# Small ducted camera drone, flown by live picture

**Who and why**
- First-time pilots, aged 14 and over, who fly indoors and in the garden. They hit things and they want to keep flying.

**What it must do**
- Four ducted rotors. No payload beyond its own camera.
- The pilot changes the view in flight, from level to straight down.
- It holds its place indoors without satellite navigation, and senses walls ahead, behind and on both sides.
- Propellers are guarded against walls and twigs.
- It survives a 1 m fall with the battery still in place.
- A customer can change a propeller with one screwdriver.

**Ratings**
- Mass with battery: 132 g.
- Supply: 3.7 V, 24 W mean in flight, 12 minutes a charge.
- Size ready to fly: at most 200 mm wide, 170 mm long, 70 mm high.
- Control from 100 m and live picture from 30 m, on our present remote (2.4 GHz control, WiFi picture).
- Dry air, 0 to 35 °C.

**Battery**
- Changed by hand, without tools.
- A spare charges from any 5 V USB-C supply while the aircraft flies.

**Making and cost**
- 100,000 a year.
- Factory cost: 32 dollars, without the remote.
- We mould small plastic housings and assemble electronics by hand.
- Moulds with side-moving parts tie up our toolroom, so each one has to earn its place.
- We have no paint line.

## Design

**What has to be lifted**

The ratings fix the energy. 24 W for 0.2 h is 4.8 Wh, which at 3.7 V is 1,300 mAh. I choose a pouch cell of 28 × 55 × 9 mm that weighs 26 g. At 132 g each rotor would hover with 33 g, so every wall has to stay near 1 mm. Even so, my sum over the pieces comes to about 153 g, and I size the rotors for that. The centre of mass lies about 3 mm behind the rotors' centre, so each rear rotor carries 153 × 40/74/2 = 41 g.

**Where the body goes**

A body on top of the ducts would leave 85 mm for each duct within the 170 mm length. But the guards reach 33 mm above the floor and the body is 41 mm deep, which makes 74 mm before any sensor stands on the roof. The limit is 70. So the body goes between a left and a right pair of ducts. At 37 mm wide it leaves 81 mm a side, and I use 72 mm, because the ducts' lips give way where they meet the body.

The rotor axes stand 102 mm apart across and 74 mm apart along. The ducts' lips are 76.4 mm across, so the two of a pair run into each other.

**Rotors with little to spare**

Each duct has a 66 mm bore and a propeller 62.4 mm across, which leaves 1.8 mm at the tips. Brushed motors would be cheaper, but their brushes wear. I take bought brushless outrunners, size 1504, 6,500 rpm per volt, in direct drive. Their torque constant is 60/(2π × 6,500) = 1.47 mN m per ampere. At the 4.5 A peak they give 6.6 mN m.

I estimate hover at 14,200 rpm and 2.8 A, still to be tested. That is 2.8 × 1.47 = 4.1 mN m. The rear rotors, at 41 g against a mean of 38 g, need 4.4 mN m. Size 1503, with a 3 mm stack, is rated at 4.0 mN m and would run 10% over. The 1504's stack is 4 mm, which at the same current density allows 4.0 × 4/3 = 5.3 mN m, a figure for its maker to confirm. The extra millimetre hangs downward, so the seat's wall is kept low and the propeller stays in the duct's throat. The shaft runs in the motor's own two bearings. Full thrust, by estimate 57 g a rotor, loads them along the shaft with only 0.56 N.

The propellers are moulded in PA6, which bends in a strike. Two screws carry the torque. The motors stay open, because the air is dry and the wash cools them.

**A shell in two layers**

Carbon plate with bolted ducts would be stiffer. At 100,000 a year and 32 dollars, injection-moulded ABS wins, coloured in the resin because there is no paint line. The webs beside the body have to be hollow for the motor wires, and a closed box can't leave a simple mould. So I split the shell at 19.5 mm above the floor. The lower frame carries the motors, the camera head, the flight and video boards and the roof of the battery bay. The duct frame above it forms the bell mouths.

Each motor seat hangs on three struts. The inner one is an open channel 2.8 mm wide. Two 1.1 mm phase wires lie abreast over the third, and ribs 2.1 mm apart pinch them, clear of the propeller.

At a plain butt seam, a wall strike would leave all the shear to screws and dowels. On its open side each bell mouth therefore laps 1.2 mm down over the lower ring, and 3 mm at three tabs. Two screws a duct keep the seam from lifting, and four more clamp the webs.

**Guards that come off**

A grille moulded into the duct frame would bury the propellers. Instead, one cage snaps over each pair. Both cages come from the same mould, one turned half round. PP lets the hooks flex, and a notch above each barb lets the mould form it without a slide. The ribs are 1.5 mm thick and pass 7.6 mm above the hub. Pegs keep the cage from sliding out of its hooks.

**A camera that tilts**

A stabilised three-axis mount needs two more drives, and the cost aim rules it out. One 2 g servo tilts the head. Set beside the head on its axis, it would need 18.9 + 15 = 34 mm before any walls, in a nose 32 mm wide. So it lies behind, and a 20-tooth pinion turns a sector of a 25-tooth wheel. The head's 90° take 112.5° of the servo's 120°. The 5 g head, with its mass say 5 mm off the pivot, asks 0.25 mN m, and the drive gives 8.

The head's 4 mm trunnions drop into open saddles on the lower frame. The nose panel comes down over them and shuts them in. Its gloss comes from a polished mould. The pinion is acetal and the sector PA6. The head's back shell has the only slide in the whole set, for the hole of the sector's screw.

**Seeing walls and floor**

A second camera looks down through the belly and measures drift. On the roof, four infrared emitters look out to the four sides, and one receiver stands under a post. Their windows are infrared-passing acrylic, and a black ABS shield keeps direct light off the receiver.

The flight board sits on four silicone dampers above the battery, away from motor vibration. The video board hangs under the deck. Control and WiFi have separate wire aerials, one in the tail and one in the belly. The blue lamp lenses under the motors are polycarbonate and serve as feet.

**A battery that charges by itself**

A charger in the aircraft would keep the spare waiting. So the pack has its own USB-C socket and charge board, and slides in from the tail. Tray and lid are ABS, welded by ultrasound. A tongue 20 mm wide in the pack's floor carries three barbs that engage 0.7 mm. Each barb has its own window, 4.5 mm wide, so the 2 mm bar behind it has a short span in a fall. A die-cut film keeps the tongue off the cell.

**Order of assembly**

Lenses, lamps and motors go on the lower frame first, then camera head, servo and nose panel. The flight board follows, and its plugs go in while it lies open. Duct frame and top cover close it from above. The aircraft is then turned over for the frame screws, video board, blade plug and belly. Propellers, cages and battery come last.

To change a propeller, the owner unclips a cage and undoes two screws. A motor is harder: belly, video board, top cover and duct frame have to come off.

**Check against the brief**

The cage, the guard under the rotors and the blade asked for below are not yet in the model that follows, and all three hold up its release.

- Width, length, height: met, at 180.6 × 152.6 × 60.3 mm over cage rims, feet and post, against 200 × 170 × 70 mm.
- Mass 132 g: missed, at about 153 g. With walls already near 1 mm I see no cheap way to lose 21 g. Will the buyer take 153 g, plus what a stronger cage and the lower guard add?
- 3.7 V supply: met, with one cell.
- 24 W and 12 minutes: missed on my estimate. The shafts take 4 × 4.1 mN m × 1,487 rad/s = 24.4 W, which is over the rating before windings, boards and radios have had any. The blade has to be reshaped until its measured shaft power leaves room for them; if it can't, will the buyer take a shorter flight? Even 24 W would empty the 1,300 mAh cell in 12 minutes, so the blade has to save enough for a reserve as well.
- View from level to straight down: met on nominal sizes only, with 112.5° of 120° servo travel. The 7.5° left must cover the servo's tolerance on travel and centring, which its maker has to confirm before release.
- Holding place, sensing walls on four sides: provided for, to be tested.
- Guarding against walls: to be tested. Against twigs: missed, because no rib spans the two fifths of each rotor beside the body, and a twig gets in there from above. So does a finger, and elsewhere I estimate that about 5 N bends a cage onto the hub. The propeller could cut a pilot of any age, so the cage needs deeper, closer ribs over the whole rotor, which a finger neither bends onto the propeller nor passes between. Their size, and their hold beside the body, where the cage has no rim, are to be worked out and tested, and will cost some mass and thrust. A finger also reaches the propeller from below, between the struts, where ribs would stand in the jet. This stays open: a guard there has to be worked out and its loss of thrust measured. A warning in the pilot's guide, to keep hands away until the propellers stand still, doesn't replace it.
- 1 m fall with the battery held: to be tested.
- Propeller change with one screwdriver: to be tested. The two screws need no other tool, but a cage's six hooks have square barbs that must be eased off the lips by hand.
- Control at 100 m, picture at 30 m: to be tested.
- 0 to 35 °C: to be tested. The rear motors hover at 4.4 mN m, against a rating that I put at 5.3. That leaves room for the new cage and lower guard to add a fifth to their load; if they add more, the motors have to grow again. The heat of the motor bridges and of the motors is to be measured on a first aircraft, and so are thrust and flight time at 0 °C, where the cell gives less.
- Battery change without tools: met. The latch's barbs can lift about 1 mm and need 0.7, a margin to watch on the first mouldings.
- Spare charged from any 5 V USB-C supply: not shown. The pack draws 0.8 A and some supplies offer only 0.5 A, so its charge board has to keep to what the supply offers.
- 100,000 a year: moulds and bought parts are chosen for it; line output is to be tested.
- 32 dollars: not costed. Plain ABS, one tilt axis, one cage mould and a single slide serve it.

The weakest point is thrust. 57 g against 41 g at the rear is a ratio of 1.4, and it falls as the cell drains and with the closer cage and the lower guard. I want the blade on a thrust stand, with its motor, the new cage and the lower guard, before its mould is cut.

design.py (build123d, millimetres) builds the pieces and their assembly, and ends with product, the parts list, where each made piece names the folder of its shop programs. Its other words: bodies: what moves as one, the first standing still; joins: how the copies of a body hold; joints: a tree, each at 0 in the pose drawn; after: joints that move first; holds_by: the pair that keeps a setting, or hand, or load; stops: copies that meet at the end of a range; couples: gears, screws, belts and cables; cables: drawn only; order: each copy with the way it comes from, and how far; show: about six seconds of the product at work; set: formed after fitting; comes_out: pulls right out; limbs: a latch, tab or flap that bends as part of its piece; yearly: how many are made in a year; spec: the ratings, loads, sizes and flows of such a product; drives: what moves each axis; tools: tool points with their payload; balances: it walks, flies, swims or balances. Part 1 of 3:

FILE: design.py
"""Ducted camera quadcopter. The nose points to -y, the aircraft's left to +x."""

import functools
import math

from build123d import *


WALL = 1
DRAFT = 1
PLAY = 0.15  # between mouldings that nest
LEAD_IN = 0.3

ROTOR_X, ROTOR_Y = 51, 37
CHANNEL_BEARING = 42
ROTORS = {
    "front left": ((ROTOR_X, -ROTOR_Y), 180 - CHANNEL_BEARING, -100),
    "rear left": ((ROTOR_X, ROTOR_Y), 180 + CHANNEL_BEARING, 13),
    "rear right": ((-ROTOR_X, ROTOR_Y), -CHANNEL_BEARING, 137),
    "front right": ((-ROTOR_X, -ROTOR_Y), CHANNEL_BEARING, 57),
}
DUCTS = [at for at, _, _ in ROTORS.values()]
SEATS = [Location(at, bearing) for at, bearing, _ in ROTORS.values()]

# Ducts
BORE_R, LIP_R = 33, 38.2
RING_Z, SEAM_Z, LEDGE_Z, LIP_Z = 14.5, 19.5, 21, 24
FLARE_KNEE, FLARE_SLOPE = (35.5, 22.9), 38
WEB_ROOT, WEB_TANGENT = (15.6, 58), 127  # nose and tail webs: corner at the fuselage, bearing on the lip
WEB_FOOT = [(15.8, 54.6), (28.1, 61.6)]  # the same edge below the web's plate
WEB_END = 67  # of the web between a pair of ducts
SADDLE = [(10, 31.4), (21, 28.5), (32, 26.6), (43, 25.2)]  # x and z of the ridge from fuselage to web
SADDLE_HALF, SADDLE_CROWN = 23, 50
FORK_X, FORK_W = 33.5, 2.6
WIRE_GATE = 16  # half length of the way from the webs into the fuselage
LAP_LOW, LAP_T = 18.3, WALL  # round its open side each bell mouth laps over the lower ring
LAP_TAB_LOW, LAP_TAB_ARC = 16.5, 9  # the lap runs on down in a tab under each hook of the cage
RING_SCREWS, RING_SCREW_R = (-18, 90), 35.8  # bearings in the rear left duct, and radius, of the screws that lock that seam
RING_EAR_Z, RING_EAR_T, RING_EAR_W = 15.7, 1.2, 3.8  # their ears on the lower ring
HAND_DOT, HAND_DOT_D, HAND_DOT_Z = (34.3, 24), 2.2, 22.2  # radius and bearing from the wire channel: marks the ducts of the clockwise rotors

# Motor seats and struts
SEAT_R, SEAT_Z, SEAT_TOP, MOTOR_Z = 9.5, 3, 11, 8
STRUT_LOW, STRUT_HIGH = (3.6, 13), (8.6, 17)  # underside and top: z at the seat, z at the ring
STRUT_W, CHANNEL_W = 3.4, 2.8
STRUT_ROOT, STRUT_GUSSET = (6.6, 2.2), 1.5  # the outer struts flare into the seat (width, length), and run up the ring
PHASE_WIRE, LAMP_WIRE, PINCH = 1.1, 0.4, 2.1  # AWG 22 and 32; two phases lie abreast between ribs this far apart, over the rest
FOOT_D = 13
LAMP_D, LAMP_L, LAMP_Z, LENS_PLATE = 3, 5.2, 1.1, 1.1
LENS_POCKET_R, LENS_POCKET_D, LENS_PRESS, LENS_GRIP = 4, 2.6, 0.08, 2  # two of the lens's pockets are pressed on pegs under the seat

# Brushless outrunner 1504
BELL_D, BELL_Z, BELL_TOP = 18, 11.6, 19
BASE_D, BASE_T, STATOR_D, STACK = 15.7, 2.5, 15, 4
SCALLOPS, SCALLOP_R, SCALLOP_D, KEY_H = (120, 240), 8.45, 6, 1.5  # in the base's rim; keys of the seat stand in them
SHAFT_D, MOTOR_PCD, MOTOR_SCREW = 1.5, 9.5, 1.6

# Propeller: radius, then offset and height of the leading and of the trailing edge, thickness
HUB_D, HUB_H, TIP_R = 15, 4.6, 31.2
BLADE = [
    (5.5, 3.8, 3.7, -2.9, 0.6, 1.3),
    (12, 7.5, 4.2, -4.7, -2.2, 1.2),
    (18.5, 7.5, 4.2, -4.4, -2.0, 1.1),
    (25, 6.6, 4.0, -3.6, -1.2, 1.0),
    (31.5, 5.5, 3.7, -2.6, -0.2, 0.9),
]
BLADE_EDGE, BLADE_CAMBER = 0.7, 0.05  # the edges are blunt so that they fill
HUB_SCREWS, HUB_MARK = 32, 120  # bearings from the first blade

# Cage: nodes and spokes about the centre of its rear duct
CAGE_Z, RIB_D, CAGE_RING_R, CAGE_KNEE_R = 32, 1.5, 17.5, 26
RIM_IN, RIM_OUT, RIM_LOW, RIM_TOP = 37.2, 39.3, 22.4, 25.3
RIM_FROM, RIM_TO = -61, 121
INNER_NODE, OUTER_NODE = (-2.9, -2.2), (5.4, 1.9)
SPOKES = [(INNER_NODE, -88.5), (OUTER_NODE, -34), (OUTER_NODE, 64.5), (INNER_NODE, 114)]
HOOKS, HOOK_ARC, HOOK_LOW = (-46, 34, 111), 11, 20.2
BARB, BARB_Z = 0.75, LIP_Z - WALL - 0.2  # reach under the lip, and height of its face
BRIDGE = [(-4, 5.6, 27.8), (18.6, 7, 25.7)]  # x, width, top
BRIDGE_PEG_X, BRIDGE_PEG_D, END_PEG_R, END_PEG_D, PEG_LOW = 7.5, 2, 36.6, 1.4, 21.4  # pegs under the bridge and the end spokes
RIM_DIMPLE = -56

# Top cover: y, half width and top of the upright skirt, shoulder (x, z), roof edge (x, z), crown
COVER = [
    (-68, 14.7, 24.3, 14.0, 40.0, 11.7, 42.6, 42.9),
    (-56, 15.8, 24.0, 14.9, 40.5, 11.7, 43.3, 43.6),
    (-44, 16.6, 23.0, 15.1, 40.8, 11.8, 43.8, 44.2),
    (-32, 16.9, 23.0, 15.2, 41.2, 12.2, 43.9, 44.4),
    (-20, 17.8, 25.5, 15.2, 41.6, 12.7, 43.7, 44.3),
    (-8, 18.5, 29.0, 15.0, 41.6, 12.9, 43.1, 43.7),
    (4, 18.6, 29.4, 14.7, 40.5, 12.7, 41.8, 42.4),
    (16, 18.0, 26.4, 14.2, 38.1, 12.3, 39.3, 39.9),
    (28, 17.0, 23.4, 13.6, 34.9, 11.6, 36.1, 36.7),
    (40, 16.8, 23.2, 13.2, 31.7, 10.9, 32.9, 33.5),
    (52, 16.1, 24.0, 13.0, 28.2, 10.2, 29.4, 29.9),
    (64, 14.4, 23.0, 12.2, 24.8, 9.2, 25.8, 26.2),
]
SHOULDER_R = 2
NOSE_Y, NOSE_R, CHEEK_SWEEP = -66, 7, 60  # front of the cheeks, their round, and the slant of their outer facet
TAIL_Y, TAIL_R = 56.8, 4
WINDOW_X, WINDOW_Y, WINDOW_LIP = 11.1, -46.6, 41.4
SOCKET, SOCKET_Z = (20.6, 28.6), 43.2  # recess for the obstacle unit
BUTTON_Y, BUTTON_D, BUTTON_TOP, COLLAR_Z = -7.5, 10.4, 43.2, 41.4
BUTTON_TRAVEL, BUTTON_GAP = 0.25, 0.45  # the gap between its flange and the collar takes up the stack under it
BUTTON_STOP = (0, -8.6)  # post under the flight board that takes a hard press

# Screws in plastic: thread diameters
SHELL_SCREW, SMALL_SCREW = 1.7, 1.4
PILOT, BOSS = 0.8, 2.2  # as parts of the thread's diameter
COVER_POSTS = [(s * x, y, z) for x, y, z in ((11.6, -23.3, 34), (8, 47.5, 24)) for s in (1, -1)]
COVER_PILOTS = (8, 8, 5.6, 5.6)  # depths, which core the posts up to the roof
TOWER_D, TOWER_BORE = 5.6, 3.6
WEB_SCREWS = [(s * x, 0) for x in (27, 63) for s in (1, -1)]
BELLY_SCREWS, EAR_T = [(s * x, y) for x, y in ((19.4, 53.5), (17.7, -50.1)) for s in (1, -1)], 1.8
DOWELS, DOWEL_D = [(x, -y) for x, y in BELLY_SCREWS], 2  # locate the duct frame on the lower frame

# Belly and battery
BAY_X, BELLY_Z, BELLY_END, DECK_FRONT = 15.5, 3.5, 59, -43.6
DECK_HOLES = [(0, -14.4, 13.4, 8.5), (0.4, -20.5, 6.2, 5), (0.2, DECK_FRONT, 6.8, 4)]  # pass blade plug, video plug and flex: place and size
DECK_WINDOWS = [(0, 4.5, 25, 17), (0, 25.5, 25, 15), (0, 45, 8, 16), (9.6, -31.5, 7, 8), (-10.4, -31.5, 7, 8)]  # lighten the deck
CELL, CELL_Y, CELL_Z = (28, 55, 9), 32.5, 7.8  # its size, middle and underside
CELL_WALL_T, CELL_WALL_TOP, CELL_WALL_R, CELL_PLAY = 1.1, 11, 0.4, 0.3  # the wall between cell and charge board, and the room behind it
LINER = (25, CELL[1], 0.5)  # the pack's inner floor
PACK_W, PACK_FRONT, PACK_REAR, PACK_LOW, PACK_TOP = 30.4, -6, 64, 4.65, 18.3
WELD_RIDGE, WELD_FILM, WELD_LIP = (0.8, 0.35), 0.15, 0.8  # width and height of the energy director, the film that it melts to, and depth of the lid's lip
LATCH_ROOT, LATCH_TIP, LATCH_W, LATCH_T, LATCH_SLOT = 42.3, 61.3, 20, (1.6, 1.2), 1  # the tongue, which thins toward its tip
LATCH_CATCH, LATCH_BARB, LATCH_BARB_W, LATCH_BARBS = 57, 0.7, 3.5, (-8, 0, 8)  # its barbs, each with a window of its own in the belly
LATCH_PAD, LATCH_PAD_W = 1.1, 16  # its finger pad, which stays above the belly's underside
BLADE_Z, BLADE_PITCH, BULKHEAD_Y, BULKHEAD_T, BULKHEAD_GAP = 14.8, 5, -7.8, 0.9, 9.8  # battery connector
BLADES = (-BLADE_PITCH / 2, BLADE_PITCH / 2)  # x of plus and minus
USB, USB_FACE = (8.94, 6.5, 3.2), PACK_FRONT + 0.2  # USB-C receptacle

# Camera head, about its pivot; it looks along -y
PIVOT_Y, PIVOT_Z = -54, 29
HEAD_X, DRUM_R, HEAD_SPLIT, HEAD_TOP = 9.45, 9.7, 3, 11.4
HOOD_R, HOOD_FRONT, LENS_D, LENS_SEAT = 9.2, 12.6, 13, 10.4
PETAL_W = 10.6
TRUNNION_D, TRUNNION_FLATS = 4, 3.2
PRONG_Y = -58.4  # front of the lower frame, beside the camera
CHIN_Y, CHIN_SLOPE = -51, 21  # from here its underside rises toward the nose
FORK_IN, FORK_OUT = 9.9, 10.9  # faces of the walls that carry the trunnions
PANEL_Z, PANEL_REAR = 40.6, -45.4
HEAD_SCREW_X, HEAD_SCREW_SEAT = 6.7, 1.2
MODULE_W, MODULE_T, MODULE_LENS_D, MODULE_H = 8, 3.5, 7, 7  # camera module
FLEX_END, FLEX_SLOT_Y = 12.5, -5.2  # its flex, 6 wide, flares to this at the socket
FLEX_WALL_Y, FLEX_WALL_Z = DECK_FRONT + 2, 24.5  # face and top of the wall to which the flex is taped

# Tilt drive
GEAR_MODULE, SECTOR_TEETH, PINION_TEETH, BACKLASH = 0.8, 25, 20, 0.1
GEAR_X, GEAR_W, SECTOR_HUB = 11.3, 2, 1.5
SPLINE_D, SPLINE_FLATS, GEAR_FIT = 3, 2.2, 0.1  # the servo's output; each gear slips on with this play, and stands as far proud for its screw to clamp
SERVO_Y = PIVOT_Y + GEAR_MODULE * (SECTOR_TEETH + PINION_TEETH) / 2
SERVO_L, SERVO_W, SERVO_BACK, SERVO_FACE, SERVO_EAR_X = 16, 8.2, -7, 8, 4.5  # 2 g servo
SERVO_MID = SERVO_Y + (SERVO_L - SERVO_W) / 2
BRACKET_Z = PIVOT_Z + SERVO_W / 2
BRACKET_SCREWS = [(-5, SERVO_MID + s * 9.8) for s in (1, -1)]

# Obstacle unit, about its upright axis
UNIT_Y, UNIT_LOW, EYE_Z, UNIT_TOP = -29.3, 48.1, 51.8, 57
UNIT_PLAN = [(9, 13.8), (10.2, 6)]  # corners of a quarter
WING_PLAN, WING_TOP = [(8, 7.6), (13.2, 4)], 56.2
UNIT_RECESS, UNIT_RECESS_Z, UNIT_ROOF = (9.6, 20.4), 56.3, 55.3
NECK = (14.6, 20)
EYE_D, POST_D, POST_TOP = 4.8, 5.2, 60.3
POST_FOOT, POST_FLANGE = (5.8, 57.2), 7.4  # diameter and top of its foot
EYES = [(UNIT_PLAN[0][1] if bearing % 180 else WING_PLAN[1][0], bearing) for bearing in (0, 90, 180, 270)]  # distance of the face, bearing
EYE_SINK, EYE_WALL = 0.05, 2.1  # of a window behind that face, and its thickness
EMITTERS = [(8.6 if bearing % 180 else 6.6, bearing) for _, bearing in EYES]  # distance and bearing
SHIELD_HALF, SHIELD_TOP, SHIELD_WALL, SHIELD_CELL = 3.2, 54.2, 1.1, (4.2, 3)  # the light shield's hoods, and half the receiver's room
UNIT_SCREWS = [(5.2, -7.2), (-5.2, 7.2)]

# Boards: width, length and thickness, the place of their middle, and (x, y, turn) of what stands on them
FLIGHT, FLIGHT_Y, FLIGHT_Z = (29.6, 61, 1), 10.5, 22.8
DAMPERS = [(sx * 10.6, sy * 27) for sx in (1, -1) for sy in (1, -1)]
DAMPER_HOLE, DAMPER_BORE, DAMPER_D, DAMPER_LIP = 4.2, 3, 5.4, 1
ARM_SOCKETS = [(math.copysign(10.3, x), math.copysign(6.9, y) - FLIGHT_Y, math.copysign(90, x)) for x, y in DUCTS]
ARM_PITCH, ARM_MOUTH, ARM_PLUG_END = 2, -4.2, -5.4  # Molex Pico-Lock 205338, 3 ways
LAMP_SOCKETS = [(math.copysign(2.7, x), math.copysign(3, y) - 6.6, -math.copysign(90, x)) for x, y in DUCTS]  # JST SH, 2 ways
LEAD_SOCKETS = {"Servo": (3, -9.5, 6.4, 180), "Video": (4, 9.5, 6.4, 180), "Obstacle": (7, 0, 3.8, 180)}  # JST SH: ways first
LEAD_PLUG_H = 6.3  # mated
SWITCH_AT, SWITCH_H = (0, BUTTON_Y - FLIGHT_Y, 90), 7
POWER_PADS = [(5.4, -26.4), (-5.4, -26.4)]  # plus and minus; their leads cross, which gives them slack
AERIAL_PAD = (0, 28.6)
BOARD_CORNER = 2
VIDEO, VIDEO_Y, VIDEO_Z = (29.6, 26, 0.8), -28.3, 10.7  # it hangs under the deck, sockets downward
VIDEO_SCREWS = [(12.1, -10.3), (-12.1, 10.3)]
VIDEO_PEGS = [(-x, y) for x, y in VIDEO_SCREWS]
VIDEO_SOCKET, VIDEO_AERIAL_PAD = (-6, 9.6, 180), (-12.6, 4.6)
FLOW_Y = 2  # the camera that looks down
FRONT_FLEX, FLOW_FLEX = (0, -7.4, 0), (10.8, FLOW_Y, 90)  # Hirose FH12, 24 and 10 ways
SENSE, SENSE_Z = (16, 20.4, 0.8), UNIT_LOW + 1.2
SENSE_SOCKET = (0.45, 0, 90)
CHARGE, CHARGE_Y, CHARGE_Z = (27, 8.2, 0.8), -0.6, 8.2  # in the battery pack
CHARGE_PEGS, PEG_D = [(11.6, 0), (-11.6, 0)], 1.4
STAKE_D, STAKE_H = 2.4, 0.5  # the heads to which its pegs are staked
CHARGE_PADS = [(6.9, -2.3), (9.7, -2.3), (8.3, 0.5)]  # for the cell's plus, minus and thermistor


def polar(radius, degrees, at=(0, 0)):
    return at[0] + radius * math.cos(math.radians(degrees)), at[1] + radius * math.sin(math.radians(degrees))


def facing(bearing):
    """The ducts' centres, looking along bearing in the rear left duct and along its mirror images in the others."""
    dx, dy = polar(1, bearing)
    return [Location((x, y), math.degrees(math.atan2(dy * y / ROTOR_Y, dx * x / ROTOR_X))) for x, y in DUCTS]


def both_sides(half):
    """An outline from its half on +x."""
    return [*half, *((-x, y) for x, y in reversed(half))]


def four_quarters(quarter):
    """An outline from its quarter on +x and +y, which is listed from the y axis outward."""
    return both_sides([*((x, -y) for x, y in quarter), *reversed(quarter)])


def outline(points, radius=0):
    """A sketch through points, with its corners rounded."""
    with BuildSketch() as sketch:
        with BuildLine():
            Polyline(*points, close=True)
        make_face()
        if radius:
            fillet(sketch.vertices(), radius)
    return sketch.sketch if sketch.face().normal_at().Z > 0 else Sketch([-sketch.face()])


def oblong(x0, x1, y0, y1, radius=0):
    return outline([(x0, y0), (x1, y0), (x1, y1), (x0, y1)], radius)


def prism(sketch, z0, z1, lean=DRAFT):
    """The sketch at z0, drawn to z1 and narrowing on the way."""
    with BuildPart() as solid:
        with BuildSketch(Plane.XY.offset(z0)):
            add(sketch)
        extrude(amount=abs(z1 - z0), dir=(0, 0, z1 - z0))
        if lean:
            flanks = [face for face in solid.faces() if abs(face.normal_at().Z) < 0.5]
            draft(flanks, Plane((0, 0, z0), z_dir=(0, 0, z1 - z0)), lean)
    return solid.part


def block(x0, x1, y0, y1, z0, z1):
    return prism(oblong(x0, x1, y0, y1), z0, z1, 0)


def pin(at, d, z0, z1, lean=DRAFT):
    """A boss or a cored hole, d across at z0 and narrowing toward z1."""
    plane, high = Plane((*at, z0), z_dir=(0, 0, z1 - z0)), abs(z1 - z0)
    return Solid.make_cone(d / 2, d / 2 - high * math.tan(math.radians(lean)), high, plane) if lean else Solid.make_cylinder(d / 2, high, plane)


def bore(at, d, z0, z1, lean=0):
    """A cored hole with a lead-in at its mouth, z0."""
    return pin(at, d, z0, z1, lean).fuse(pin(at, d + 2 * LEAD_IN, z0, z0 + math.copysign(LEAD_IN + 0.1, z1 - z0), 45))


def turned(profile, arc=360, start=0):
    """A profile of (r, z) turned about z."""
    section = Rot(0, 0, start) * (Plane.XZ * outline(profile))
    with BuildPart() as solid:
        revolve(section.faces(), Axis.Z, arc)
    return solid.part


def across(sketch, x0, x1):
    """A side view in (y, z), drawn from x0 to x1."""
    side = Plane.YZ.offset(x0) * sketch
    with BuildPart() as solid:
        extrude(side, amount=x1 - x0, dir=(1, 0, 0))
    return solid.part


# ---------------------------------------------------------------- top cover


def inset(points, wall):
    """The corners of a polyline that runs anticlockwise, moved inward by wall."""
    ways = [(Vector(b) - Vector(a)).normalized() for a, b in zip(points, points[1:])]
    normals = [Vector(-way.Y, way.X) for way in ways]
    return [tuple(Vector(p) + (a + b) * (wall / (1 + a.dot(b))))[:2] for p, a, b in zip(points[1:], normals, normals[1:])]


def cover_section(row, wall):
    y, half, knee, *upper, crown = row
    lean = math.tan(math.radians(DRAFT))
    low = LEDGE_Z - (wall > 0)
    skirt = [(half + lean * (LEDGE_Z - low) - wall, low), *inset([(half, LEDGE_Z), (half - lean * (knee - LEDGE_Z), knee), tuple(upper[:2]), tuple(upper[2:]), (0, 2 * crown - upper[3])], wall)]
    with BuildSketch(Plane.XZ.offset(-y)) as section:
        with BuildLine():
            Polyline(*[(-x, z) for x, z in reversed(skirt)], *skirt)
            ThreePointArc(skirt[-1], (0, crown - wall), (-skirt[-1][0], skirt[-1][1]))
        make_face()
        fillet(section.vertices().sort_by(Axis.Y)[-4:], SHOULDER_R - wall)
    return section.sketch.face()


def cheek_section(x, wall):
    """The cover's ends from the side at x. Beyond the window the nose sweeps back and down."""
    beyond = max(abs(x) - WINDOW_X - 0.9 + wall / 2, 0)
    front, rear = NOSE_Y + wall + beyond * math.tan(math.radians(CHEEK_SWEEP)), TAIL_Y - wall
    crest = COVER[1][-1] - 1.2 - wall - beyond * 1.1
    corners = [(front - 0.1, LEDGE_Z - 3), (front + 0.5, crest), (front + 40, crest + 12), (rear - 26, crest + 12), (rear + 0.6, 26 - wall / 2), (rear + 0.8, LEDGE_Z - 3)]
    with BuildSketch(Plane.YZ.offset(x)) as section:
        add(outline(corners))
        fillet(section.vertices().sort_by_distance((*corners[1], 0))[0], NOSE_R - wall)
    return section.sketch.face()


@functools.cache
def cover_body(wall=0):
    """The solid top cover, or with wall the room inside it."""
    edge = WINDOW_X + 0.9 - wall / 2
    with BuildPart() as nose:
        loft([cheek_section(x, wall) for x in (-20, -edge, edge, 20)], ruled=True)
    with BuildPart() as tail:
        with BuildSketch(Plane.XY.offset(LEDGE_Z - 3)) as plan:
            add(outline(both_sides([(25, NOSE_Y - 5), (25, TAIL_Y - wall * 1.5 - 14), (11.5 - wall / 2, TAIL_Y - wall)])))
            fillet(plan.vertices().group_by(Axis.Y)[-1], 2 * TAIL_R - wall)
        extrude(amount=30, taper=DRAFT)
    with BuildPart() as body:
        loft([cover_section(row, wall) for row in COVER])
        add(nose.part, mode=Mode.INTERSECT)
        add(tail.part, mode=Mode.INTERSECT)
    return body.part


def cover_plan(wall):
    """The outline of the top cover's foot, less wall all round."""
    foot = cover_body(wall).faces().sort_by(Axis.Z)[0]
    return Sketch([-foot.translate((0, 0, -foot.center().Z))])


def window_plan(wall=0):
    return oblong(-WINDOW_X - wall, WINDOW_X + wall, NOSE_Y - 8, WINDOW_Y + wall, 2 + wall)


def camera_window():
    return prism(window_plan(), LEDGE_Z, 48, -0.5)


def wire_gate():
    """The notch in each side that passes the motor wires."""
    return across(outline(both_sides([(WIRE_GATE, LEDGE_Z - 1), (WIRE_GATE - 3, 25.8)])), -22, 22)


@functools.cache
def make_top_cover():
    lip_side = outline([(NOSE_Y - 2, LEDGE_Z), (NOSE_Y + 2.6, LEDGE_Z), (NOSE_Y + 2.9, 36), (NOSE_Y + 4.6, 39.3), (NOSE_Y + 8, WINDOW_LIP - 0.6), (NOSE_Y + 14, WINDOW_LIP), (WINDOW_Y + 3, WINDOW_LIP), (WINDOW_Y + 3, 48), (NOSE_Y - 2, 48)])
    lip = prism(window_plan(WALL), 48, LEDGE_Z, 0) & across(lip_side, -15, 15)
    pad = Pos(0, UNIT_Y) * oblong(-SOCKET[0] / 2 - 1, SOCKET[0] / 2 + 1, -SOCKET[1] / 2 - 1, SOCKET[1] / 2 + 1.4, 4)
    with BuildPart() as room:
        add(cover_body(WALL))
        add(lip, mode=Mode.SUBTRACT)  # round the camera window
        add(prism(pad, SOCKET_Z - WALL, 48, 0), mode=Mode.SUBTRACT)  # floor of the socket
        add(pin((0, BUTTON_Y), BUTTON_D + 2.6, COLLAR_Z, 48, 0), mode=Mode.SUBTRACT)  # collar that guides the button
        for x, y, z in COVER_POSTS:
            add(pin((x, y), BOSS * SHELL_SCREW, z, 48, -DRAFT), mode=Mode.SUBTRACT)
    with BuildPart() as cover:
        add(cover_body())
        add(room.part, mode=Mode.SUBTRACT)
        add(camera_window(), mode=Mode.SUBTRACT)
        with BuildSketch(Plane.XY.offset(SOCKET_Z)):
            with Locations((0, UNIT_Y)):
                RectangleRounded(SOCKET[0] - 1, SOCKET[1] - 1, 2.5)
        extrude(amount=2, taper=-25, mode=Mode.SUBTRACT)
        with BuildSketch(Plane.XY.offset(COLLAR_Z - 1)):
            with Locations((0, BUTTON_Y)):
                Circle(BUTTON_D / 2 + 0.2)
            with Locations((0, UNIT_Y)):
                RectangleRounded(4.6, 9.6, 1)  # passes the obstacle lead's plug
                with Locations(*UNIT_SCREWS):
                    Circle(SHELL_SCREW / 2 + 0.1)
        extrude(amount=6, mode=Mode.SUBTRACT)
        add(wire_gate(), mode=Mode.SUBTRACT)
        for (x, y, z), depth in zip(COVER_POSTS, COVER_PILOTS):
            add(bore((x, y), PILOT * SHELL_SCREW + 0.04, z, z + depth, 0.6), mode=Mode.SUBTRACT)
    return cover.part


# ---------------------------------------------------------------- duct frame

RING_EARS = [place for bearing in RING_SCREWS for place in facing(bearing)]


def bell_mouth(wall=0):
    """The air in a duct's mouth, with its cone carried on upward; with wall, all that lies inside the mouth's back."""
    way = polar(1, FLARE_SLOPE)
    knee = polar(wall, FLARE_SLOPE - 90, FLARE_KNEE)
    throat, top = (BORE_R + wall, SEAM_Z), polar(14, FLARE_SLOPE, knee)
    with BuildPart() as mouth:
        with BuildSketch(Plane.XZ):
            with BuildLine():
                TangentArc(knee, throat, tangent=(-way[0], -way[1]))
                Polyline(throat, (throat[0], SEAM_Z - 2), (0, SEAM_Z - 2), (0, top[1]), top, knee)
            make_face()
        revolve(axis=Axis.Z)
    return mouth.part.rotate(Axis.Z, 5)


def web_plan():
    """The plate that joins ducts and fuselage."""
    return outline(four_quarters([WEB_ROOT, polar(LIP_R - 0.1, WEB_TANGENT, (ROTOR_X, ROTOR_Y)), (WEB_END, 14)]))


def web_foot_plan():
    """The walls under that plate, which go on down in the lower frame."""
    quarter = [*WEB_FOOT, (WEB_END - 0.9, 14)]
    return outline(both_sides([*((x, -y) for x, y in quarter), *reversed(quarter), (WEB_FOOT[0][0] - 2, WEB_ROOT[1] - 0.1)]))


def saddle(wall=0):
    """The ridge that rises from the web on +x to the fuselage."""
    sections = []
    for x, z in SADDLE:
        edge = z - wall - SADDLE_HALF**2 / (2 * SADDLE_CROWN)
        with BuildSketch(Plane.YZ.offset(x)) as section:
            with BuildLine():
                ThreePointArc((-SADDLE_HALF, edge), (0, z - wall), (SADDLE_HALF, edge))
                Polyline((SADDLE_HALF, edge), (SADDLE_HALF, RING_Z), (-SADDLE_HALF, RING_Z), (-SADDLE_HALF, edge))
            make_face()
        sections.append(section.sketch.face())
    with BuildPart() as ridge:
        loft(sections)
        with BuildSketch(Plane.XY.offset(LIP_Z - wall)):
            with Locations((FORK_X + 15, 0)):
                SlotOverall(30 + wall, FORK_W + wall)  # the ridge forks toward the two lips
        extrude(amount=5, taper=-32, mode=Mode.SUBTRACT)
        split(bisect_by=Plane.XY.offset(SEAM_Z - wall), keep=Keep.TOP)
    return ridge.part


@functools.cache
def duct_frame_hollow():
    """All that is free under the duct frame."""
    under = LIP_Z - WALL
    skirt = COVER[6][1] + PLAY + WALL - 0.4
    middle = outline([(12, -WIRE_GATE), (skirt, -WIRE_GATE), (skirt, -28), (WEB_END - 2, -28), (WEB_END - 2, 28), (skirt, 28), (skirt, WIRE_GATE), (12, WIRE_GATE)])
    with BuildPart() as side:
        add(saddle(WALL + 0.2))
        add(prism(middle, SEAM_Z - 1, 35), mode=Mode.INTERSECT)
        add(prism(middle, SEAM_Z - 1, under - 0.2))
    with BuildPart() as hollow:
        add(prism(oblong(-95, 95, -80, 80), SEAM_Z - 1, under, 0))
        add([prism(web_foot_plan(), under + 0.1, SEAM_Z - 2), prism(web_plan(), under + 0.1, under - 0.25, 0)], mode=Mode.SUBTRACT)
        add([side.part, side.part.rotate(Axis.Z, 180)])
        with Locations(*DUCTS):
            add(bell_mouth(WALL), mode=Mode.SUBTRACT)
    return hollow.part


def lap(low, arc):
    """A length of the skirt that goes over the lower ring, its middle on +x."""
    inner = BORE_R + WALL + PLAY
    return turned([(BORE_R + WALL / 2, SEAM_Z), (inner, SEAM_Z), (inner, low + LEAD_IN), (inner + LEAD_IN, low), (inner + LAP_T, low), (inner + LAP_T + 0.08, SEAM_Z + 2.2), (inner, SEAM_Z + 2.2)], arc, -arc / 2)


@functools.cache
def make_duct_frame():
    ridge = saddle()
    with BuildPart() as frame:
        with BuildSketch(Plane.XY.offset(SEAM_Z)):
            add(web_plan())
            with Locations(*DUCTS):
                Circle(LIP_R)
        extrude(amount=LIP_Z - SEAM_Z)
        add([ridge, ridge.rotate(Axis.Z, 180)])
        add(duct_frame_hollow(), mode=Mode.SUBTRACT)
        for at in WEB_SCREWS:
            top = 26.8 if abs(at[0]) < FORK_X else LIP_Z - 0.5
            add(pin(at, BOSS * SHELL_SCREW, RING_Z + WALL, top, -DRAFT))
            add(bore(at, PILOT * SHELL_SCREW + 0.04, RING_Z + WALL, LIP_Z - 1.5, 0.6), mode=Mode.SUBTRACT)
        add([pin(at, DOWEL_D, SEAM_Z, SEAM_Z - 2, 3) for at in DOWELS])

        # the seam of each duct is lapped, and screwed from below
        with Locations(*facing((RIM_FROM + RIM_TO) / 2)):
            add(lap(LAP_LOW, RIM_TO - RIM_FROM))
        with Locations(*(place for bearing in HOOKS for place in facing(bearing))):
            add(lap(LAP_TAB_LOW, LAP_TAB_ARC))
        with Locations(*RING_EARS):
            add(pin((RING_SCREW_R, 0), BOSS * SMALL_SCREW, RING_EAR_Z + RING_EAR_T, LIP_Z - WALL / 2, -DRAFT))
            add(bore((RING_SCREW_R, 0), PILOT * SMALL_SCREW, RING_EAR_Z + RING_EAR_T, RING_EAR_Z + 5.6), mode=Mode.SUBTRACT)
        with Locations(*DUCTS):
            add(bell_mouth(), mode=Mode.SUBTRACT)
        with Locations(*SEATS[0::2]):
            add(pin(polar(*HAND_DOT), HAND_DOT_D, SEAM_Z, HAND_DOT_Z, 3))
        with BuildSketch(Plane.XY.offset(SEAM_Z)):  # holes for the cages' pegs
            with GridLocations(2 * (ROTOR_X + BRIDGE_PEG_X), 1, 2, 1):
                Circle(BRIDGE_PEG_D / 2 + 0.1)
            x, y, _ = on_spoke(*SPOKES[-1], END_PEG_R)
            with GridLocations(2 * (ROTOR_X + x), 2 * (ROTOR_Y + y), 2, 2):
                Circle(END_PEG_D / 2 + 0.1)
        extrude(amount=LIP_Z - SEAM_Z, mode=Mode.SUBTRACT)
        add(prism(cover_plan(-PLAY), LEDGE_Z, 35, 0), mode=Mode.SUBTRACT)  # the top cover stands in here, on a ledge
        with BuildSketch(Plane.XY.offset(SEAM_Z)):  # it goes on over the plugged flight board; a plate in the tail ties its two sides
            with Locations((0, FLIGHT_Y)):
                Rectangle(FLIGHT[0] + 0.6, FLIGHT[1] + 1)
            add(oblong(WALL - COVER[1][1], COVER[1][1] - WALL, NOSE_Y, 0))
            Rectangle(2 * COVER[6][1] + 1, 2 * WIRE_GATE - 2)
            with Locations(*((x, y) for x, y, _ in COVER_POSTS[2:])):
                Circle(TOWER_D / 2 + 0.4)
        extrude(amount=LEDGE_Z - SEAM_Z, mode=Mode.SUBTRACT)
    return frame.part


# ---------------------------------------------------------------- lower frame


def strut_level(ends, r):
    """The height of a strut's underside or top at radius r."""
    return ends[0] + (ends[1] - ends[0]) * (r - SEAT_R) / (BORE_R - SEAT_R)


def strut_bar(width, r0, r1, low, high, lean):
    """A bar along +x between the struts' underside and top, raised by low and high; lean is the draft of its flanks."""
    profile = [(r0, strut_level(STRUT_LOW, r0) + low), (r1, strut_level(STRUT_LOW, r1) + low), (r1, strut_level(STRUT_HIGH, r1) + high), (r0, strut_level(STRUT_HIGH, r0) + high)]
    flank = lambda z: width / 2 - lean * math.tan(math.radians(DRAFT)) * (z - SEAT_TOP)
    return across(outline(profile), -5, 5).rotate(Axis.Z, -90) & across(outline(both_sides([(flank(0), 0), (flank(25), 25)])), 0, 45)


@functools.cache
def wire_channel():
    """The open groove in the inner strut, with its notches in seat and ring."""
    with BuildPart() as groove:
        add(strut_bar(CHANNEL_W, SEAT_R - WALL - 0.6, BORE_R + 4.2, WALL, 8, -1))
        for r in (21, 30):  # ribs that pinch the wires, and keep them out of the propeller
            add([pin((r, s * (PINCH / 2 + 0.6)), 1.2, strut_level(STRUT_LOW, r), 30, 0.5) for s in (1, -1)], mode=Mode.SUBTRACT)
    return groove.part


def motor_seat():
    """A seat with its three struts; the one with the wire channel points along +x."""
    lean = math.tan(math.radians(DRAFT))
    inner, floor = SEAT_R - WALL, MOTOR_Z - WALL
    (root_w, root_l), top = STRUT_ROOT, STRUT_HIGH[1]
    flare = outline([(inner, -root_w / 2), (SEAT_R + root_l, -STRUT_W / 2), (SEAT_R + root_l, STRUT_W / 2), (inner, root_w / 2)])
    gusset = turned([(BORE_R - STRUT_GUSSET, top - 1), (BORE_R + WALL / 2, top - 1), (BORE_R + WALL / 2, SEAM_Z - 0.1), (BORE_R + 0.1, SEAM_Z - 0.1)], 20, -10)
    with BuildPart() as keys:  # centre and clock the motor's base
        for bearing in SCALLOPS:
            add(pin(polar(SCALLOP_R, bearing), SCALLOP_D - 0.2, MOTOR_Z, MOTOR_Z + KEY_H, 10))
            add(pin(polar(SCALLOP_R, bearing), SCALLOP_D - 2.6, MOTOR_Z, MOTOR_Z + KEY_H), mode=Mode.SUBTRACT)
        add([prism(oblong(BASE_D / 2 + 0.1, SEAT_R, -0.7, 0.7), MOTOR_Z, MOTOR_Z + KEY_H, 10).rotate(Axis.Z, bearing) for bearing in (45, -45)])
        add(pin((0, 0), 2 * SEAT_R - WALL, MOTOR_Z, SEAT_TOP, 0), mode=Mode.INTERSECT)
    with BuildPart() as seat:
        add(turned([(inner - 0.1, SEAT_Z), (SEAT_R - 0.4, SEAT_Z), (SEAT_R + 0.1, STRUT_LOW[0]), (SEAT_R - 0.05, SEAT_TOP), (inner + LEAD_IN, SEAT_TOP), (inner, SEAT_TOP - LEAD_IN), (inner - 4 * lean, MOTOR_Z), (1.6, MOTOR_Z), (1.6, floor), (inner - 0.1 - 4 * lean, floor)]).rotate(Axis.Z, 60))
        add(strut_bar(CHANNEL_W + 2, SEAT_R - 0.9, BORE_R + 3.2, 0, 0, 1))
        with PolarLocations(0, 2, 120, 240):
            add(strut_bar(STRUT_W, SEAT_R - 0.9, BORE_R + 0.9, 0, 0, 1))
            add(strut_bar(root_w + 1, inner, SEAT_R + root_l, 0, 0, 1) & prism(flare, SEAT_Z, SEAT_TOP))
            add(strut_bar(STRUT_W, BORE_R - 2, BORE_R + 0.9, 2, 4, 1) & gusset)
            add(strut_bar(STRUT_W - 2, SEAT_R + 0.6, BORE_R - 0.6, -1, -WALL, 1), mode=Mode.SUBTRACT)  # cored from below
        with BuildSketch(Plane.XY.offset(floor)):
            with PolarLocations(MOTOR_PCD / 2, 3, 60):
                Circle(MOTOR_SCREW / 2 + 0.1)
            Rectangle(inner - 0.3, 1.4, align=(Align.MIN, Align.CENTER))  # the lamp's leads drop through here
        extrude(amount=WALL, mode=Mode.SUBTRACT)
        add(keys.part)
        with BuildSketch(Plane.XY.offset(floor)):  # only the corners of these pegs are crushed, so that the lens isn't split
            with PolarLocations(LENS_POCKET_R, 2, 120, 240):
                RegularPolygon((LENS_POCKET_D + LENS_PRESS) / 2, 6)
        extrude(amount=-LENS_GRIP)
    return seat.part


def ring_ear():
    """An ear on the lower ring at +x, and the flat above it that the mould's core leaves."""
    inside, half, top = BORE_R + WALL / 2, RING_EAR_W / 2, RING_EAR_Z + RING_EAR_T
    with BuildPart() as ear:
        with BuildSketch(Plane.XY.offset(RING_EAR_Z)):
            add(oblong(inside, RING_SCREW_R, -half, half))
            with Locations((RING_SCREW_R, 0)):
                Circle(half)
                Circle(SMALL_SCREW / 2 + 0.1, mode=Mode.SUBTRACT)
        extrude(amount=RING_EAR_T)
        add(prism(oblong(inside, BORE_R + WALL + 0.07, -half, half), top, SEAM_Z, 0))
    return ear.part


def chin(wall=0):
    """What the prongs lose underneath, so that the cheeks hide them; with wall, their floors too."""
    rise = lambda y: RING_Z + wall + (CHIN_Y - y) * math.tan(math.radians(CHIN_SLOPE))
    side = outline([(CHIN_Y + 2, rise(CHIN_Y + 2)), (PRONG_Y - 2, rise(PRONG_Y - 2)), (PRONG_Y - 2, rise(CHIN_Y + 2))])
    return across(side, -20, 20) & prism(oblong(-BAY_X - 0.8, BAY_X + 0.8, NOSE_Y, 0), RING_Z - 1, SEAM_Z)


@functools.cache
def lower_frame_rooms():
    """The hollows that open upward: in the webs and their front roots, and in the prongs beside the camera."""
    wall_x, floor, lane = BAY_X + WALL, RING_Z + WALL, GEAR_X + GEAR_W + 0.5
    with BuildPart() as side:
        for plan in (oblong(wall_x, WEB_END - 2, -28, 28), oblong(FORK_OUT + 0.1, lane, PRONG_Y - 1, DECK_FRONT), oblong(lane + WALL, 22, BELLY_SCREWS[-1][1] + 2.1, DECK_FRONT)):
            add(prism(plan, SEAM_Z + 0.01, floor))
        for at in DUCTS[:2]:
            add(pin(at, 2 * (BORE_R + WALL), SEAM_Z + 1, RING_Z, -DRAFT), mode=Mode.SUBTRACT)
        add(chin(WALL), mode=Mode.SUBTRACT)
    return [side.part, mirror(side.part, Plane.YZ)]


def trunnion_post(play=0):
    """Side view of a post that carries a trunnion; with play, the slot in the nose panel that goes over it."""
    neck = TRUNNION_D / 2 + 0.1 + play
    return outline([(PIVOT_Y - neck - 1.6, SEAM_Z - 1), (PIVOT_Y + neck + 1.6, SEAM_Z - 1), (PIVOT_Y + neck, PIVOT_Z - 1), (PIVOT_Y - neck, PIVOT_Z - 1)])


@functools.cache
def make_lower_frame():
    deck = SEAM_Z - WALL
    with BuildPart() as frame:
        add(prism(web_foot_plan(), SEAM_Z, RING_Z))
        add(prism(outline(both_sides([(FORK_OUT + 0.8, PRONG_Y), (WEB_FOOT[0][0], -WEB_FOOT[0][1]), (BAY_X, 0)])), SEAM_Z, RING_Z))
        for at in DUCTS:
            add(pin(at, 2 * (BORE_R + WALL), SEAM_Z, RING_Z))
            add(pin(at, 2 * BORE_R, SEAM_Z, RING_Z), mode=Mode.SUBTRACT)
        with Locations(*SEATS):
            add(motor_seat())
        with Locations(*RING_EARS):
            add(ring_ear())
        add([*lower_frame_rooms(), chin()], mode=Mode.SUBTRACT)
        with Locations(*SEATS):
            add(wire_channel(), mode=Mode.SUBTRACT)
        add(prism(oblong(-BAY_X, BAY_X, DECK_FRONT + WALL, PACK_REAR), RING_Z, deck), mode=Mode.SUBTRACT)  # upper part of the bay
        add(prism(oblong(-FORK_IN, FORK_IN, NOSE_Y, DECK_FRONT), SEAM_Z, RING_Z, -DRAFT), mode=Mode.SUBTRACT)  # the camera swings here

        # upper half of the bulkhead, in whose gap the blade plug hangs
        add(prism(oblong(-BAY_X - 0.3, BAY_X + 0.3, BULKHEAD_Y - BULKHEAD_T / 2, BULKHEAD_Y + BULKHEAD_T / 2), RING_Z + 0.2, deck, -0.5))
        add(prism(oblong(-BULKHEAD_GAP / 2 - 0.1, BULKHEAD_GAP / 2 + 0.1, BULKHEAD_Y - 2, BULKHEAD_Y + 2), RING_Z, deck), mode=Mode.SUBTRACT)
        add(pin(BUTTON_STOP, 1.8, SEAM_Z, FLIGHT_Z - 0.4))

        # posts with saddles for the camera's trunnions
        middle = (FORK_IN + FORK_OUT) / 2
        for s in (1, -1):
            add(across(trunnion_post(), s * middle - 1, s * middle + 1) & prism(oblong(s * middle - 0.55, s * middle + 0.55, NOSE_Y, 0), SEAM_Z, PIVOT_Z, 0.5))
        with Locations((0, PIVOT_Y, PIVOT_Z)):
            Cylinder(TRUNNION_D / 2 + 0.1, 30, rotation=(0, 90, 0), mode=Mode.SUBTRACT)

        # cradle for the servo, and the wall for the camera's flex
        for x in (BRACKET_SCREWS[0][0], SERVO_EAR_X - 0.8):
            add(prism(oblong(x - 0.7, x + 0.7, SERVO_MID - SERVO_L / 2 - 1.4, SERVO_MID + SERVO_L / 2 + 1.4), SEAM_Z, PIVOT_Z))
        for at in BRACKET_SCREWS:
            add(pin(at, BOSS * SMALL_SCREW + 0.3, SEAM_Z, BRACKET_Z, 0.5))
            add(bore(at, PILOT * SMALL_SCREW, BRACKET_Z, BRACKET_Z - 5), mode=Mode.SUBTRACT)
        add(prism(oblong(-9, 9, SERVO_MID - SERVO_L / 2 - 0.1, SERVO_MID + SERVO_L / 2 + 0.1), PIVOT_Z - SERVO_W / 2, BRACKET_Z, -0.5), mode=Mode.SUBTRACT)
        add(prism(oblong(BRACKET_SCREWS[0][0], SERVO_EAR_X - 0.8, FLEX_WALL_Y, FLEX_WALL_Y + WALL + 0.1), SEAM_Z, FLEX_WALL_Z, 0.5))

        # bosses and pegs under the deck for the video board
        seat = VIDEO_Z + VIDEO[2]
        with Locations((0, VIDEO_Y)):
            for screw_at, peg_at in zip(VIDEO_SCREWS, VIDEO_PEGS):
                add([pin(screw_at, BOSS * SMALL_SCREW, seat, deck, -0.5), pin(peg_at, PEG_D + 1, seat, deck, -0.5), pin(peg_at, PEG_D, seat, VIDEO_Z, 10)])
                add(bore(screw_at, PILOT * SMALL_SCREW, seat, deck), mode=Mode.SUBTRACT)

        # posts for the flight board's dampers, towers for the top cover, pilot holes for the belly
        for x, y in DAMPERS:
            at, shoulder = (x, y + FLIGHT_Y), FLIGHT_Z - DAMPER_LIP
            add([pin(at, 4.4, SEAM_Z, shoulder), pin(at, DAMPER_BORE, shoulder, FLIGHT_Z + FLIGHT[2] + DAMPER_LIP, 0)])
            add(bore(at, PILOT * SMALL_SCREW, FLIGHT_Z + FLIGHT[2] + DAMPER_LIP, SEAM_Z), mode=Mode.SUBTRACT)
        for x, y, z in COVER_POSTS:
            add(pin((x, y), TOWER_D + 0.3, SEAM_Z, z))
            add([pin((x, y), TOWER_BORE + 0.3, deck, z - WALL), pin((x, y), SHELL_SCREW + 0.2, z - WALL, z, 0)], mode=Mode.SUBTRACT)
        for at in BELLY_SCREWS:
            add(bore(at, PILOT * SHELL_SCREW, RING_Z, SEAM_Z), mode=Mode.SUBTRACT)
        add([pin(at, DOWEL_D + 0.2, SEAM_Z, RING_Z + WALL) for at in DOWELS], mode=Mode.SUBTRACT)
        with BuildSketch(Plane.XY.offset(RING_Z)):
            with Locations(*WEB_SCREWS):
                Circle(SHELL_SCREW / 2 + 0.1)
            for x, y, width, length in DECK_HOLES + DECK_WINDOWS:
                with Locations((x, y)):
                    RectangleRounded(width, length, 0.8)
        extrude(amount=SEAM_Z - RING_Z, mode=Mode.SUBTRACT)
    return frame.part


# ---------------------------------------------------------------- cage, propeller, lamp lens


def cage_level(r):
    """The height of the cage's ribs at radius r: flat, then falling to the rim."""
    return CAGE_Z - max(r - CAGE_KNEE_R, 0) * (CAGE_Z - RIM_TOP + 0.45) / (LIP_R - CAGE_KNEE_R)


def on_spoke(node, bearing, r):
    """Where a spoke crosses the radius r."""
    along = node[0] * math.cos(math.radians(bearing)) + node[1] * math.sin(math.radians(bearing))
    return (*polar(math.sqrt(along**2 + r**2 - math.hypot(*node) ** 2) - along, bearing, node), cage_level(r))


def rib(points, d):
    with BuildPart() as rod:
        with BuildLine() as path:
            FilletPolyline(*points, radius=5) if len(points) > 2 else Line(*points)
        with BuildSketch(Plane(points[0], x_dir=(0, 0, 1), z_dir=Vector(points[1]) - Vector(points[0]))):
            Circle(d / 2)
        sweep(path=path.line)
    return rod.part


def sharp_corners(face):
    ways = lambda corner: [edge.tangent_at(Vector(corner)) for edge in face.edges() if corner in edge.vertices()]
    return [corner for corner in face.vertices() if abs(Vector.dot(*ways(corner))) < 0.99]


def wedge(bearing, arc, z0, z1, lean):
    """A drafted slice of the rim's ring."""
    return prism(outline([polar(r, bearing + s * arc / 2) for r, s in ((BORE_R, -1), (45, -1), (45, 1), (BORE_R, 1))]), z0, z1, lean)


def hook_window(bearing):
    """The notch through which the mould forms a hook's barb."""
    return pin((0, 0), 2 * (LIP_R + PLAY) + 0.1, BARB_Z, RIM_TOP + 1, -DRAFT).rotate(Axis.Z, 180) & wedge(bearing, HOOK_ARC, BARB_Z, RIM_TOP + 1, -3)


def peg(at, d, root):
    """Stands in the duct frame, so that the cage can't slide out of its hooks."""
    return pin(at, d, root, PEG_LOW + LEAD_IN, 0).fuse(pin(at, d, PEG_LOW + LEAD_IN, PEG_LOW, 30))

@functools.cache
def make_cage():
    skirt = LIP_R + PLAY
    crossings = [on_spoke(*spoke, CAGE_RING_R) for spoke in SPOKES]
    first, last = (math.degrees(math.atan2(y, x)) for x, y, _ in (crossings[0], crossings[-1]))
    nodes = [(*INNER_NODE, CAGE_Z), (*OUTER_NODE, CAGE_Z)]
    with BuildPart() as half:
        add(turned([(RIM_IN, LIP_Z), (skirt, LIP_Z), (skirt, RIM_LOW), (RIM_OUT, RIM_LOW), (RIM_OUT, RIM_TOP), (RIM_IN, RIM_TOP)], RIM_TO - RIM_FROM, RIM_FROM))
        fillet(half.edges().filter_by(GeomType.CIRCLE).group_by(Axis.Z)[-1].sort_by(SortBy.RADIUS)[-1], 1)
        for bearing in HOOKS:
            add(hook_window(bearing), mode=Mode.SUBTRACT)
            add(turned([(LIP_R - BARB, BARB_Z), (LIP_R - BARB, BARB_Z - 0.5), (skirt, HOOK_LOW), (RIM_OUT - 0.2, HOOK_LOW), (RIM_OUT - 0.05, BARB_Z)], 2 * HOOK_ARC, bearing - HOOK_ARC) & wedge(bearing, HOOK_ARC - 1, BARB_Z, HOOK_LOW, 10))
        with BuildSketch(Plane.XZ.rotated((0, 0, first))):
            with Locations((CAGE_RING_R, CAGE_Z)):
                Circle(RIB_D / 2 - 0.05)
        revolve(axis=Axis.Z, revolution_arc=last - first)
        add(rib(nodes, RIB_D - 0.1))
        for node, bearing in SPOKES:
            end = LIP_R if bearing > RIM_FROM else ROTOR_Y - 1.2
            add(rib([(*node, CAGE_Z), on_spoke(node, bearing, CAGE_KNEE_R), on_spoke(node, bearing, end)], RIB_D))
        with BuildSketch(Plane.XY.offset(CAGE_Z)) as blends:  # the ribs blend where they meet
            SlotArc(Edge.make_circle(CAGE_RING_R, start_angle=first, end_angle=last), 0.8)
            for start, end in ((INNER_NODE, OUTER_NODE), *((spoke[0], on_spoke(*spoke, CAGE_RING_R + 5)[:2]) for spoke in SPOKES)):
                SlotArc(Edge.make_line(start, end), 0.8)
            fillet(sharp_corners(blends.face()), 1.5)
        extrude(amount=0.45, both=True)
        for node in nodes:
            add(turned([(0, -0.8), (0.85, -0.8), (1.15, -0.5), (1.15, 0.5), (0.85, 0.8), (0, 0.8)]).rotate(Axis.Z, 150).translate(node))
        *at, z = on_spoke(*SPOKES[-1], END_PEG_R)
        add(peg(at, END_PEG_D, z))
        add(pin(polar(LIP_R, RIM_DIMPLE), 0.9, RIM_TOP + 0.1, RIM_TOP - 0.4, 5), mode=Mode.SUBTRACT)
    rear = half.part.translate((0, ROTOR_Y, 0))
    with BuildPart() as cage:
        for wall, mode in ((0, Mode.ADD), (WALL, Mode.SUBTRACT)):  # the bridge between the ducts, hollow underneath
            for (x, width, top), way in zip(BRIDGE, (1, -1)):
                with BuildSketch(Plane((x + way * wall * (1 if way > 0 else 8), 0, LIP_Z), x_dir=(0, 1, 0), z_dir=(1, 0, -0.1 * way))):
                    side, high = width / 2 - wall, top - LIP_Z - wall + (0.8 if wall and way < 0 else 0)
                    add(outline(both_sides([(side, 0), (side - 0.25, high - 1), (side - 0.8 + wall / 3, high - 0.3), (side - 1.8 + wall / 1.3, high)])))
            loft(mode=mode)
        add([pin((BRIDGE_PEG_X, 0), BRIDGE_PEG_D + 1, LIP_Z, BRIDGE[1][2] + 0.5, -DRAFT), peg((BRIDGE_PEG_X, 0), BRIDGE_PEG_D, LIP_Z)])
        add([rear, mirror(rear, Plane.XZ, mode=Mode.PRIVATE)])
    return cage.part


def blade_section(row, wider=0, floor=None):
    """A cambered section with blunt edges; with floor, all that lies under its middle line."""
    r, lead, lead_z, trail, trail_z, thick = row
    rise = (lead_z - trail_z) / (lead - trail)
    crest = ((lead + trail) / 2, (lead_z + trail_z) / 2 + BLADE_CAMBER * (lead - trail))
    with BuildSketch(Plane.YZ.offset(r)) as section:
        with BuildLine():
            if floor is None:
                for s in (1, -1):
                    ThreePointArc((lead, lead_z + s * BLADE_EDGE / 2), (crest[0], crest[1] + s * thick / 2), (trail, trail_z + s * BLADE_EDGE / 2))
                for v, z in ((lead, lead_z), (trail, trail_z)):
                    Line((v, z - BLADE_EDGE / 2), (v, z + BLADE_EDGE / 2))
            else:
                ThreePointArc((lead, lead_z), crest, (trail, trail_z))
                Polyline((lead, lead_z), (lead + wider, lead_z + wider * rise / 2), (lead + wider + 0.5, floor), (trail - wider - 0.5, floor), (trail - wider, trail_z - wider * rise), (trail, trail_z))
        make_face()
    return section.sketch.face()


@functools.cache
def make_propeller_ccw():
    """Seen from above it turns anticlockwise; z = 0 is the motor's seat."""
    screws = [polar(MOTOR_PCD / 2, HUB_SCREWS + turn) for turn in (0, 180)]
    with BuildPart() as blade:
        loft([blade_section(row) for row in BLADE])
        with BuildSketch(Plane.XY.offset(-3)):
            with BuildLine():
                ThreePointArc(polar(TIP_R, -3), polar(TIP_R, 1), polar(TIP_R, 6))
                tip = TangentArc(polar(TIP_R, 6), (28.4, 6.4), tangent=polar(1, 96))
                heel = TangentArc(polar(TIP_R, -3), (29.4, -3.3), tangent=polar(1, -93))
                Polyline(tip @ 1, (22, 10), (0, 10), (0, -8), (22, -8), heel @ 1)
            make_face()
        extrude(amount=10, mode=Mode.INTERSECT)
        add(pin((0, 0), BELL_D + 0.6, 0, -3, 0), mode=Mode.SUBTRACT)  # clears the bell
    with BuildPart() as propeller:
        add(pin((0, 0), HUB_D + 0.1, 0, HUB_H).rotate(Axis.Z, 60))
        fillet(propeller.edges().group_by(Axis.Z)[-1], 0.4)
        with PolarLocations(0, 3):
            add(blade.part)
        with BuildSketch():  # cored from below
            with PolarLocations(0, 2, HUB_SCREWS + 90):
                SlotArc(Edge.make_circle(4.5, start_angle=-26, end_angle=26), 3.6)
        extrude(amount=HUB_H - 1.6, mode=Mode.SUBTRACT)
        for at in screws:
            add([pin(at, 3.5, HUB_H, 2, 0), pin(at, MOTOR_SCREW + 0.15, 2, 0, 0)], mode=Mode.SUBTRACT)
        add([bore((0, 0), SHAFT_D + 0.05, 0, HUB_H), pin(polar(4.1, HUB_MARK), 1.4, HUB_H, 0, 0)], mode=Mode.SUBTRACT)
    return propeller.part


def make_propeller_cw():
    with BuildPart() as propeller:
        mirror(make_propeller_ccw(), Plane.XZ)
        add(pin(polar(HUB_D / 2 - 1.7, 0), HAND_DOT_D - 0.4, 0, 0.5, 10), mode=Mode.SUBTRACT)  # a dot under this hand only, as on its ducts
    return propeller.part


def make_lamp_lens():
    """Lens and foot under a motor seat, pressed on its pegs and held by the motor's screws; the wires leave along +x."""
    top = MOTOR_Z - WALL
    with BuildPart() as lens:
        add(pin((0, 0), FOOT_D + 0.2, top - LENS_PLATE, 0))
        fillet(lens.edges().group_by(Axis.Z)[0], 0.8)
        for bearing in (60, 180, 300):
            with BuildSketch(Plane.XY.offset(top - LENS_PLATE)):
                with Locations(Location(polar(MOTOR_PCD / 2 + 2, bearing), bearing)):
                    SlotOverall(7.5, 3.5)
            extrude(amount=-top, taper=-DRAFT, mode=Mode.SUBTRACT)
        add(pin((0, 0), 2 * (SEAT_R - WALL) - 0.6, top, top - LENS_PLATE, 0))
        for bearing in (0, 120, 240):
            at, seat = polar(LENS_POCKET_R, bearing), top - LENS_GRIP - 0.2
            add([bore(at, LENS_POCKET_D, top, seat), pin(at, LENS_POCKET_D, seat, LAMP_Z)], mode=Mode.SUBTRACT)
            add(pin(polar(MOTOR_PCD / 2, bearing + 60), MOTOR_SCREW + 0.2, top, top - LENS_PLATE, 0), mode=Mode.SUBTRACT)
        add(pin((0, 0), LAMP_D + 0.2, top, LAMP_Z, 0), mode=Mode.SUBTRACT)
        add(prism(oblong(0, SEAT_R, -0.9, 0.9), top, top - LENS_PLATE - 0.2, 0), mode=Mode.SUBTRACT)
    return lens.part


# ---------------------------------------------------------------- camera head: z along the lens, y up


def head_plan(wall, top):
    return oblong(-HEAD_X + wall, HEAD_X - wall, -DRUM_R + wall, top - wall, 1.4 - wall)


@functools.cache
def make_camera_hood():
    outer = [(-DRUM_R - 1, HEAD_SPLIT), (HEAD_TOP + 1, HEAD_SPLIT), (HEAD_TOP + 0.3, 3), (9.7, 8.6), (6, 9.6), (-6, 9.6), (-DRUM_R - 0.6, 6.6)]
    inner = [(-DRUM_R, HEAD_SPLIT), (10.4, HEAD_SPLIT), (8.8, 7.6), (5.7, 8.4), (-5.6, 8.4), (-DRUM_R, 5.5)]
    petal = 2 * math.degrees(math.asin(PETAL_W / 2 / HOOD_R))
    with BuildPart() as boss:
        add(pin((HEAD_SCREW_X, 0), BOSS * SMALL_SCREW, HEAD_SCREW_SEAT + 1, LENS_SEAT - 0.5, -0.5))
        add(prism(oblong(HEAD_SCREW_X + 1, HEAD_X - 0.7, -0.6, 0.6), HEAD_SPLIT, LENS_SEAT - 1.3, -0.5))
        add(bore((HEAD_SCREW_X, 0), PILOT * SMALL_SCREW, HEAD_SCREW_SEAT + 1, 7.2), mode=Mode.SUBTRACT)
    with BuildPart() as hood:
        add(prism(head_plan(0, HEAD_TOP), HEAD_SPLIT, 10) & across(outline(outer[:1] + outer[2:]), -12, 12))
        add(pin((0, 0), 2 * HOOD_R + 0.1, 5, HOOD_FRONT))
        fillet(hood.edges().group_by(Axis.Z)[-1], 0.4)
        add(turned([(8, 5), (10.9, 5), (HOOD_R + 0.5, HOOD_FRONT - 0.9), (8, HOOD_FRONT - 0.9)], petal, 90 - petal / 2))  # raised crest
        add(turned([(7.2, HOOD_FRONT - 1), (HOOD_R - 0.3, HOOD_FRONT - 1), (HOOD_R - 0.4, HOOD_FRONT + 1.3), (7.5, HOOD_FRONT + 1.3)], petal, -90 - petal / 2))  # chin petal
        add(prism(head_plan(1.15, HEAD_TOP), HEAD_SPLIT, 10) & across(outline(inner), -12, 12), mode=Mode.SUBTRACT)
        add(pin((0, 0), 2 * HOOD_R - 2.5, HEAD_SPLIT, LENS_SEAT - 1), mode=Mode.SUBTRACT)
        with PolarLocations(0, 2):
            add(boss.part)
        add([pin((0, 0), LENS_D + 0.2, LENS_SEAT, HOOD_FRONT, -3), pin((0, 0), MODULE_LENS_D + 0.2, LENS_SEAT - 1, LENS_SEAT, 0)], mode=Mode.SUBTRACT)
    return hood.part


def drum(wall=0):
    """The back of the head: half round about the pivot."""
    with BuildSketch() as side:
        Circle(DRUM_R - wall)
        Rectangle(2 * (DRUM_R - wall), 2 * DRUM_R, align=(Align.CENTER, Align.MIN))
    return across(side.sketch, -12, 12) & prism(oblong(-HEAD_X + wall, HEAD_X - wall, -12, 12), HEAD_SPLIT, -12)


def keyed(d, flats, play=0):
    """A round with two flats, which drives a gear."""
    with BuildSketch() as section:
        Circle((d + play) / 2)
        Rectangle(2 * d, flats + play, mode=Mode.INTERSECT)
    return section.sketch


def screw_well(at):
    return pin(at, 2.9, HEAD_SCREW_SEAT, -12, -0.5)


def sector_pilot():
    """The cored hole in the left trunnion; it runs out in the screw well behind it."""
    return bore((0, 0), PILOT * SMALL_SCREW, GEAR_X + SECTOR_HUB - GEAR_FIT, HEAD_SCREW_X).rotate(Axis.Y, 90)
